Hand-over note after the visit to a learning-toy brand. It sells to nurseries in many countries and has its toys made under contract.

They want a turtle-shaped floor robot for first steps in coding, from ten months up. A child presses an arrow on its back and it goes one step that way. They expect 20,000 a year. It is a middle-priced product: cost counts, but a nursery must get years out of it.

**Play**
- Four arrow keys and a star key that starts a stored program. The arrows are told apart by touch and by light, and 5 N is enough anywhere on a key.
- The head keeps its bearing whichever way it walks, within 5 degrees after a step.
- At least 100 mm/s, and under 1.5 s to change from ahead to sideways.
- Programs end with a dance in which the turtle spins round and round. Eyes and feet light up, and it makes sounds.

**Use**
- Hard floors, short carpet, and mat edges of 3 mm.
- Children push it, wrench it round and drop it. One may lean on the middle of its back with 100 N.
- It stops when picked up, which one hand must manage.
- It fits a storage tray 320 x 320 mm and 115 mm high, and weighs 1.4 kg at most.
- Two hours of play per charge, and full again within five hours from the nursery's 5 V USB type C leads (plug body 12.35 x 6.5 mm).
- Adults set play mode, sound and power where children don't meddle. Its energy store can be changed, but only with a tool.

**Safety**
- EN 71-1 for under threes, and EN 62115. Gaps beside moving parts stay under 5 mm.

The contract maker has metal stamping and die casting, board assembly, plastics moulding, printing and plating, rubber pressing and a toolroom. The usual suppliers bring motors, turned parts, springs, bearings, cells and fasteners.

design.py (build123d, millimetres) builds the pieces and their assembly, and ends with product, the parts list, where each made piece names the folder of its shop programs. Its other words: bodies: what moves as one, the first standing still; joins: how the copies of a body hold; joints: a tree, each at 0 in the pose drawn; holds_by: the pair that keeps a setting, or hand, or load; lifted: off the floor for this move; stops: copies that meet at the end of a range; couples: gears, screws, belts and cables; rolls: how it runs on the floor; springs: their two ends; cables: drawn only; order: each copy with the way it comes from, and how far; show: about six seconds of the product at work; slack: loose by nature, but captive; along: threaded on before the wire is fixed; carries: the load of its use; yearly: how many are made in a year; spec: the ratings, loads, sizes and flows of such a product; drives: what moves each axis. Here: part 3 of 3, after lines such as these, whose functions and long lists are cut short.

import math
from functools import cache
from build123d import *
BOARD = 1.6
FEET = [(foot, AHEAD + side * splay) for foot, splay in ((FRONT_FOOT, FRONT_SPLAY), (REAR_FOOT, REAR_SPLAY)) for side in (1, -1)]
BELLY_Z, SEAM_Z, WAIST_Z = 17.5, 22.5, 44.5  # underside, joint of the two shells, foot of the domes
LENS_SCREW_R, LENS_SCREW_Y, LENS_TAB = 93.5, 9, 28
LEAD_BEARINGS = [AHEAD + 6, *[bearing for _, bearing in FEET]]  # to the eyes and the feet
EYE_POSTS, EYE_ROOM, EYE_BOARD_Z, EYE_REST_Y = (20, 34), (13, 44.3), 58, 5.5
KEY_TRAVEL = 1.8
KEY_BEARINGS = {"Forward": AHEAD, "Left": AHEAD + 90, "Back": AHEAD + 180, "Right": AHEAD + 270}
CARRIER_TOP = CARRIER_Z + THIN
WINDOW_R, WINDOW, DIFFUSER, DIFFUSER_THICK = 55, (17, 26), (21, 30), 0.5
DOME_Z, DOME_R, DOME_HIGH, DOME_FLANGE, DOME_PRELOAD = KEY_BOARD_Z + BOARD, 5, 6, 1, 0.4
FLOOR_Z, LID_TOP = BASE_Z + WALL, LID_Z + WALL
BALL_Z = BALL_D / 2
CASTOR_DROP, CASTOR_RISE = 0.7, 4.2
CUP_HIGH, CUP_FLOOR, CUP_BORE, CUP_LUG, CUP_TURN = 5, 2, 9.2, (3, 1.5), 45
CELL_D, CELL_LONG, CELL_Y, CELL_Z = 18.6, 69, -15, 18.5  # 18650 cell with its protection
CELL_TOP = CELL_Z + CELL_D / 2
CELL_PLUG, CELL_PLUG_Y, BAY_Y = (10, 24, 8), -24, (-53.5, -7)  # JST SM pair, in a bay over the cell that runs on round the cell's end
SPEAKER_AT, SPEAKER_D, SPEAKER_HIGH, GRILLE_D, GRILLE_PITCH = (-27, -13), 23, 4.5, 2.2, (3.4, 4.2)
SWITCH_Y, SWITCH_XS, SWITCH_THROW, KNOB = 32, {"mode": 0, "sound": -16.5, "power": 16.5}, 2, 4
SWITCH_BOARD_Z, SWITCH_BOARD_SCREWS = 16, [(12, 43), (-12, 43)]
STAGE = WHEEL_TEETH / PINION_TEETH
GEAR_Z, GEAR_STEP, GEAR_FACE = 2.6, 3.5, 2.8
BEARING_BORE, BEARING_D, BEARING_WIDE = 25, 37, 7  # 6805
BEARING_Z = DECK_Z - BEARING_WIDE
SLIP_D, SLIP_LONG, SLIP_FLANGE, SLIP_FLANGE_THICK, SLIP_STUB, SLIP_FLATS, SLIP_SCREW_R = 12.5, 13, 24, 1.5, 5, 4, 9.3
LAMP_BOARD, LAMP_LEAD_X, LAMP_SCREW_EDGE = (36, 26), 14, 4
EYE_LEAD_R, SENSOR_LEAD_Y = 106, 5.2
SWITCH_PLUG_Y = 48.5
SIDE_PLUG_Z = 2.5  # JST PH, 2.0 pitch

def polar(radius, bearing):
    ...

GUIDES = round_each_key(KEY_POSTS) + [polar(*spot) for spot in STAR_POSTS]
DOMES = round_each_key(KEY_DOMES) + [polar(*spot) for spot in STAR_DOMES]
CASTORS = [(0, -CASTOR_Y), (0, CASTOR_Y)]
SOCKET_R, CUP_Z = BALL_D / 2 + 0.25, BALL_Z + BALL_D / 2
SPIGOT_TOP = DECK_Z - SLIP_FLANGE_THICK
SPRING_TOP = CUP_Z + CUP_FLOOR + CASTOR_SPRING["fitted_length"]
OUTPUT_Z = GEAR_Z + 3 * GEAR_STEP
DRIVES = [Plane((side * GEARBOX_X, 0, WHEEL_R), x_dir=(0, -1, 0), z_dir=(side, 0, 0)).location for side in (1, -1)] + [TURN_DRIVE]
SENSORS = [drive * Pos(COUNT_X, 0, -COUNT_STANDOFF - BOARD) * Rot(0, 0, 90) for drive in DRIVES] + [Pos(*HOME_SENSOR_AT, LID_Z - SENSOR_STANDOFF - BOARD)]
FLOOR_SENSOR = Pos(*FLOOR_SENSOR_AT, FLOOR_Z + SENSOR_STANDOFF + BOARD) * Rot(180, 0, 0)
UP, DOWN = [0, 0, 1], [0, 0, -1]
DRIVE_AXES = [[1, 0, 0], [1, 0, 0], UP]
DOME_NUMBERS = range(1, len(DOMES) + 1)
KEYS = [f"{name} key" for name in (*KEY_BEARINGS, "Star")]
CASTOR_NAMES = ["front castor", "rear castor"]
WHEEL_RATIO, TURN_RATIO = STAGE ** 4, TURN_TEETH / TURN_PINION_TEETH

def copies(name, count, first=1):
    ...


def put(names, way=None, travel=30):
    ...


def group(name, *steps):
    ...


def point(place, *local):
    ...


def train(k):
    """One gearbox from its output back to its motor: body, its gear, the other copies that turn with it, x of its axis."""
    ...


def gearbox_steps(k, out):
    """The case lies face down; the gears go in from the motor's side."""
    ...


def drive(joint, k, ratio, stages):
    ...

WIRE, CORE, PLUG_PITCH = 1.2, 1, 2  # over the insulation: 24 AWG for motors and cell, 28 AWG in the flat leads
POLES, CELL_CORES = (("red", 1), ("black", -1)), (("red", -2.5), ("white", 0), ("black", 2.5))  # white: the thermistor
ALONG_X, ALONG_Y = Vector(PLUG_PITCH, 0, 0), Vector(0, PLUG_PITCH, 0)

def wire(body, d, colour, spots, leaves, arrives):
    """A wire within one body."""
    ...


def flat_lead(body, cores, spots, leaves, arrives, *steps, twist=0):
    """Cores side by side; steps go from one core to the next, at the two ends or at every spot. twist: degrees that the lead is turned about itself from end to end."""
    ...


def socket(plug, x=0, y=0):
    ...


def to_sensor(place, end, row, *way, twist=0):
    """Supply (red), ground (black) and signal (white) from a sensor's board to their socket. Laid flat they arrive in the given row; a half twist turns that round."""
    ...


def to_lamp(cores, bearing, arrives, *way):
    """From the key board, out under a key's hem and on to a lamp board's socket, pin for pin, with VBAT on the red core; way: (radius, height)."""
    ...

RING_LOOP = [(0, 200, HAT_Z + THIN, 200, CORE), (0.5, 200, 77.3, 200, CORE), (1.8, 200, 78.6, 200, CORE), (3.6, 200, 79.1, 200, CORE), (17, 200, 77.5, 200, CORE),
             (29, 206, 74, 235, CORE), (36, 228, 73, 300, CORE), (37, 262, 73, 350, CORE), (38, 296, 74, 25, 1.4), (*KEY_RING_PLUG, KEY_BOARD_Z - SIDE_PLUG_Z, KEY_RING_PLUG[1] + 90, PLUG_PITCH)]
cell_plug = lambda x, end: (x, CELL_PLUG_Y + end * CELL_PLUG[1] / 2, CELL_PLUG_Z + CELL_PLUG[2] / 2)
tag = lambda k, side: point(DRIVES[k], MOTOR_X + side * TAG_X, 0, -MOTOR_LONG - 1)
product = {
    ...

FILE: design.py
    "joins": [
        *[[f"{a}-{n}", f"{b}-{n}", "press"] for n in (1, 2, 3) for a, b in (("Motor shaft", "Motor pinion"), ("Output shaft", "Output gear"))],
        *[[f"Motor-{n}", f"Motor plate-{n}", "snap"] for n in (1, 2, 3)],
        *[[f"Contact pill-{n}", f"Key dome-{n}", "overmould"] for n in DOME_NUMBERS],
        *[[f"Wheel-{n}", f"Tyre-{n}", "press"] for n in (1, 2)],  # stretched 3% over a ridge
        *[[copy, "Base pan-1", "press"] for copy in copies("Door insert", 2)],  # knurled, and melted in with a hot tip
        *[[copy, "Switch board-1", "solder"] for copy in copies("Slide switch", 3)],
        *[[copy, "Key carrier-1", "glue"] for copy in copies("Diffuser", 4)],  # self-adhesive
        ["Cell pad-1", "Cell door-1", "glue"], ["Plug pad-1", "Cell plug-1", "glue"],  # self-adhesive
    ],
    "joints": [
        {"name": "turntable", "type": "hinge", "on": "base", "moves": "shell", "at": [0, 0, BEARING_Z + BEARING_WIDE / 2], "axis": UP},
        *[{"name": body, "type": "hinge", "on": "base", "moves": body, "at": point(DRIVES[k], x, 0, OUTPUT_Z - GEAR_STEP * min(level, 3) + 2), "axis": DRIVE_AXES[k]}
          for k in range(3) for level, (body, _, _, x) in enumerate(train(k))],
        *[{"name": key.lower(), "type": "slide", "on": "shell", "moves": key.lower(), "at": [*polar(radius, bearing), CARRIER_TOP], "axis": DOWN, "range": [0, KEY_TRAVEL]}
          for key, (radius, bearing) in zip(KEYS, [*[(WINDOW_R, bearing) for bearing in KEY_BEARINGS.values()], (0, 0)])],
        *[{"name": f"{name} slider", "type": "slide", "on": "base", "moves": f"{name} slider", "at": [x, SWITCH_Y, FLOOR_Z], "axis": [1, 0, 0],
           "range": [-SWITCH_THROW, SWITCH_THROW], "holds_by": [f"Slide switch-{k}", f"Switch lever-{k}"]} for k, (name, x) in enumerate(SWITCH_XS.items(), 1)],
        *[{"name": f"{name} cup", "type": "slide", "on": "base", "moves": f"{name} cup", "at": [*spot, CUP_Z + CUP_HIGH / 2], "axis": UP,
           "range": [-CASTOR_DROP, CASTOR_RISE], "lifted": True} for name, spot in zip(CASTOR_NAMES, CASTORS)],
        # The balls roll without end
        *[{"name": name, "type": "ball", "on": f"{name} cup", "moves": name, "at": [*spot, BALL_Z], "axis": UP, "range": [-180, 180], "slack": True}
          for name, spot in zip(CASTOR_NAMES, CASTORS)],
    ],
    "stops": [
        *[{"joint": key.lower(), "at": KEY_TRAVEL, "between": [f"{key}-1", "Key carrier-1"]} for key in KEYS],
        *[{"joint": key.lower(), "at": 0, "between": [f"Keeper screw-{3 * k + 1}", "Key carrier-1"]} for k, key in enumerate(KEYS)],
        *[{"joint": f"{name} slider", "at": way * SWITCH_THROW, "between": [f"Slider-{k}", "Base pan-1"]} for k, name in enumerate(SWITCH_XS, 1) for way in (1, -1)],
        *[{"joint": f"{name} cup", "at": end, "between": [f"Castor cup-{k}", stop]} for k, name in enumerate(CASTOR_NAMES, 1)
          for end, stop in ((-CASTOR_DROP, "Base pan-1"), (CASTOR_RISE, f"Castor cap-{k}"))],
    ],
    "couples": [
        {"follows": "turntable pinion", "drive": "turntable", "ratio": -TURN_RATIO, "between": ["Turntable pinion-1", "Turntable gear-1"]},
        *[{"follows": fast[0], "drive": slow[0], "ratio": -STAGE, "between": [fast[1], slow[1]]} for k in range(3) for slow, fast in zip(train(k), train(k)[1:])],
    ],
    "springs": [
        *[{"copy": f"Key dome-{k + 1}", "from": ["shell", [*spot, DOME_Z]], "to": [KEYS[k // 3].lower(), [*spot, DOME_Z + DOME_HIGH - DOME_PRELOAD]]} for k, spot in enumerate(DOMES)],
        *[{"copy": f"Castor spring-{k}", "from": ["base", [*spot, SPRING_TOP]], "to": [f"{name} cup", [*spot, CUP_Z + CUP_FLOOR]]}
          for k, (name, spot) in enumerate(zip(CASTOR_NAMES, CASTORS), 1)],
    ],
    "drives": [drive("left wheel", 1, WHEEL_RATIO, 4), drive("right wheel", 2, WHEEL_RATIO, 4), drive("turntable", 3, WHEEL_RATIO * TURN_RATIO, 5)],
    # The wheels also run against each other, which spins the base on the spot
    "rolls": {"along": [0, -1, 0], "wheels": [["left wheel", "Tyre-1"], ["right wheel", "Tyre-2"]]},
    # Rails: BAT, 3.7 V from the cell through a 3 A resettable fuse. VBUS, 5 V 0.8 A from the USB socket to the charger, which fills the cell in about 4.5 hours.
    #   VBAT, 2.4 A at most, from BAT through the main switch, for motors, speaker and shell. +3V3, 0.1 A from a regulator on BAT, for the controller and the sound memory.
    #   SENSORS, 60 mA from +3V3 through a MOSFET that the controller opens for its sleep, in which the robot takes about 0.2 mA.
    # Left, right and turntable motor: a bridge each of two DRV8847, which brake, and hold a stalled motor to 0.5 A (1.2 W); a red and a black wire, in one
    #   five-way plug with the three of its counting sensor. Home sensor: a three-way lead. Speaker: a pulsed MOSFET, two wires.
    # Floor sensor: a three-way lead. The controller flashes its emitter and reads it lit and dark, so that daylight cancels; with no echo the robot is lifted, and the drivers sleep.
    # Stop: the power slider opens the main switch and stops the regulator, and so does a charging cable; drivers, controllers and lamps are then dead.
    # Sliders and charger: a six-way lead. Key board: VBAT 0.7 A behind a 1.1 A resettable fuse, ground and a serial pair through the slip ring,
    #   with a diode that keeps its 4.2 V off the 3.3 V controller; it feeds each foot by four ways and the eyes by two.
    # The six leads from the pan are plugged while the lid stands open beside it; they are 70 longer than drawn, and fold in between the shut wheel wells
    "cables": [
        *[wire("base", WIRE, colour, [tag(k, side), socket(plug, y=-3 - side)], UP, UP) for k, plug in enumerate(("left drive", "right drive")) for colour, side in POLES],
        *[wire("base", WIRE, colour, [tag(2, side), (-31.5 - 5.5 * side, 33, 14), (-29 - 2 * side, 24, 26), socket("turn drive", -3 - side)], (0, -1, 0), UP) for colour, side in POLES],
        *to_sensor(SENSORS[0], socket("left drive", y=2), -ALONG_Y, (25, -10, 29), (25, -19, 37), twist=180),
        *to_sensor(SENSORS[1], socket("right drive", y=2), ALONG_Y, (-25, -10, 29), (-25, -19, 37)),
        *to_sensor(SENSORS[2], socket("turn drive", 2), ALONG_X, (-9, 39, 24.5), (-18, 27, 29)),
        *to_sensor(SENSORS[3], socket("home"), ALONG_X, (2, -58.5, 44), (10, -59, 37), (15, -54, 34.5), (16, -48.5, 37), (16, -47, 41), twist=180),
        *to_sensor(FLOOR_SENSOR, socket("floor"), ALONG_X, (27, 42, 24), (25, 25, 29)),
        *flat_lead("base", 6, [(0, SWITCH_PLUG_Y, SWITCH_BOARD_Z + BOARD + SIDE_PLUG_Z), (0, 37, 21), (-1, 27, 29), (-1, 19, 37), socket("switches")], (0, -1, 0), UP, -ALONG_X, -ALONG_X),
        *[wire("base", WIRE, colour, [(x, CELL_Y - CELL_LONG / 2, CELL_Z + 4), (x, BAY_Y[0] + 1.6, CELL_TOP), (x, BAY_Y[0] + 6, CELL_TOP + 4.6), cell_plug(x, -1)], (0, -0.8, 0.6), (0, 1, 0))
          for colour, x in CELL_CORES],
        *[wire("base", WIRE, colour, [cell_plug(x, 1), (2 + x, -3, 32.4), (16 + x, 5 - x, 29), (16 + x, 16, 32), socket("cell", x)], (0, 1, 0), UP) for colour, x in CELL_CORES],
        *[wire("base", WIRE, colour, [(SPEAKER_AT[0] + 9, SPEAKER_AT[1] + 2 * side, FLOOR_Z + 2.7), socket("speaker", y=side)], UP, UP) for colour, side in POLES],
        *flat_lead("base", 4, [(0, 0, SPIGOT_TOP - SLIP_LONG), (0, 0, 42), (2, 0, 37), (7, 0, 35), (12, 0, 37), (14, 0, 42), socket("slip ring")], DOWN, UP, ALONG_Y * 0.6, ALONG_Y),
        *flat_lead("shell", 4, [(*polar(r, bearing), z) for r, bearing, z, _, _ in RING_LOOP], UP, (*polar(1, RING_LOOP[-1][3]), 0),
                   *[Vector(*polar(pitch, way + 90), 0) for *_, way, pitch in RING_LOOP]),
        *[core for _, bearing in FEET for core in to_lamp(4, bearing, DOWN, (94, 73), (105.5, 65), (LENS_SCREW_R + LAMP_LEAD_X, WAIST_Z + BOARD))],
        # The eyes' lead hangs in a loop, so that the upper shell can be lifted to reach its plug
        *to_lamp(2, LEAD_BEARINGS[0], UP, (93, 71.5), (96.5, 62), (90, 44), (89, 32), (96, 25), (103, 32), (EYE_LEAD_R, 46), (EYE_LEAD_R, EYE_BOARD_Z - BOARD)),
    ],
    "order": [
        *gearbox_steps(0, [1, 0, 0]), *gearbox_steps(1, [-1, 0, 0]), *gearbox_steps(2, UP),
        group("switches", put("Switch board-1"), *[put([f"Slide switch-{k}", f"Switch lever-{k}"], DOWN) for k in (1, 2, 3)]),
        group("pan", put("Base pan-1"), put(copies("Door insert", 2), DOWN),
              *[put(names, UP, 70) for names in (copies("Castor ball", 2), copies("Castor cup", 2), copies("Castor spring", 2), copies("Castor cap", 2), copies("Castor screw", 4),
                                                 "Floor board-1", copies("Floor board screw", 2), copies("Slider", 3), "@switches", copies("Switch board screw", 2),
                                                 "Speaker-1", "Speaker clamp-1", copies("Speaker screw", 2), "@drive 1", "@drive 2", copies("Ear screw", 4))]),
        group("turntable", put("Turntable clutch-1"), put(["Bearing inner ring-1", "Bearing outer ring-1"], UP), put("Turntable gear-1", UP)),
        # The slip ring's plugs go down through the spigot and the main board, and up through the bearing cap
        group("lid", put("Base lid-1"), put("@drive 3", DOWN), put(copies("Mount screw", 2), UP), put("Turntable pinion-1", UP), put("Hub screw-1", UP),
              put("@turntable", UP), put(["Slip ring-1", "Slip ring rotor-1"], UP), put("Bearing cap-1", UP), put(copies("Cap screw", 3), UP),
              put("Sensor board-4", DOWN), put(copies("Sensor screw", 2, 7), DOWN), put("Main board-1", DOWN, 50), put(copies("Main board screw", 4), DOWN, 50)),
        *[group(f"dome {n}", put(f"Contact pill-{n}"), put(f"Key dome-{n}", UP)) for n in DOME_NUMBERS],  # in the mould
        group("keys", put("Key carrier-1"), put(copies("Diffuser", 4), UP), *[put(f"@dome {n}", DOWN) for n in DOME_NUMBERS],
              put("Key board-1", DOWN), put(copies("Key board screw", 4), DOWN),
              *[put(f"{key}-1", UP, 50) for key in KEYS], put(copies("Keeper screw", len(GUIDES)), DOWN)),
        group("top", put("Upper shell-1"), put(["Left eye-1", "Right eye-1"], UP, 40), put("Eye board-1", DOWN, 50), put(copies("Eye screw", 4), DOWN, 50)),
        group("door", put("Cell door-1"), put("Cell pad-1", UP), put(copies("Door screw", 2), DOWN), put(copies("Door clip", 2), [-1, 0, 0], 8)),
        group("belly", put("Lower shell-1"), put(copies("Front lens", 2) + copies("Rear lens", 2), UP, 70), put(copies("Lamp board", 4), UP, 40), put(copies("Lens screw", 8), UP, 50)),
        # The base is wired, shut and tested by itself; the shells and the keys go on from above. The rotor's plug comes up through the hat's window, and goes into the key board before that is set down
        put("@pan"), put("@lid", UP, 70), put(copies("Pan screw", 4), DOWN, 60),
        put("@belly", UP, 80), put(copies("Turntable screw", 4), UP, 40), put("@keys", UP, 40),
        put("@top", UP, 90), put(copies("Shell screw", 6), DOWN, 70),
        # One half of the cell's plug comes in with the main board's lead, the other with the cell
        put("Cell plug-1", DOWN, 40), put("Plug pad-1", DOWN, 40), put("Cell-1", DOWN, 40), put("@door", DOWN),
    ],
    "show": [
        {"move": {"forward key": KEY_TRAVEL}, "seconds": 0.3}, {"move": {"forward key": 0}, "seconds": 0.3}, {"light": True, "seconds": 0.3},
        {"move": {"roll": 200}, "seconds": 1.7},
        {"move": {"star key": KEY_TRAVEL}, "seconds": 0.3}, {"move": {"star key": 0}, "seconds": 0.3},
        {"move": {"turntable": 360}, "seconds": 3.4},
        {"move": {"back key": KEY_TRAVEL}, "seconds": 0.3}, {"move": {"back key": 0}, "seconds": 0.3},
        {"move": {"roll": 0}, "seconds": 1.7},
    ],
    "carries": [{"on": ["Star key-1"], "newtons": 100}],  # a toddler leaning on it
    "spec": {"size": [270, 285, 100], "grams": 1200, "volts": 3.7, "watts": 4, "run_hours": 2},
}
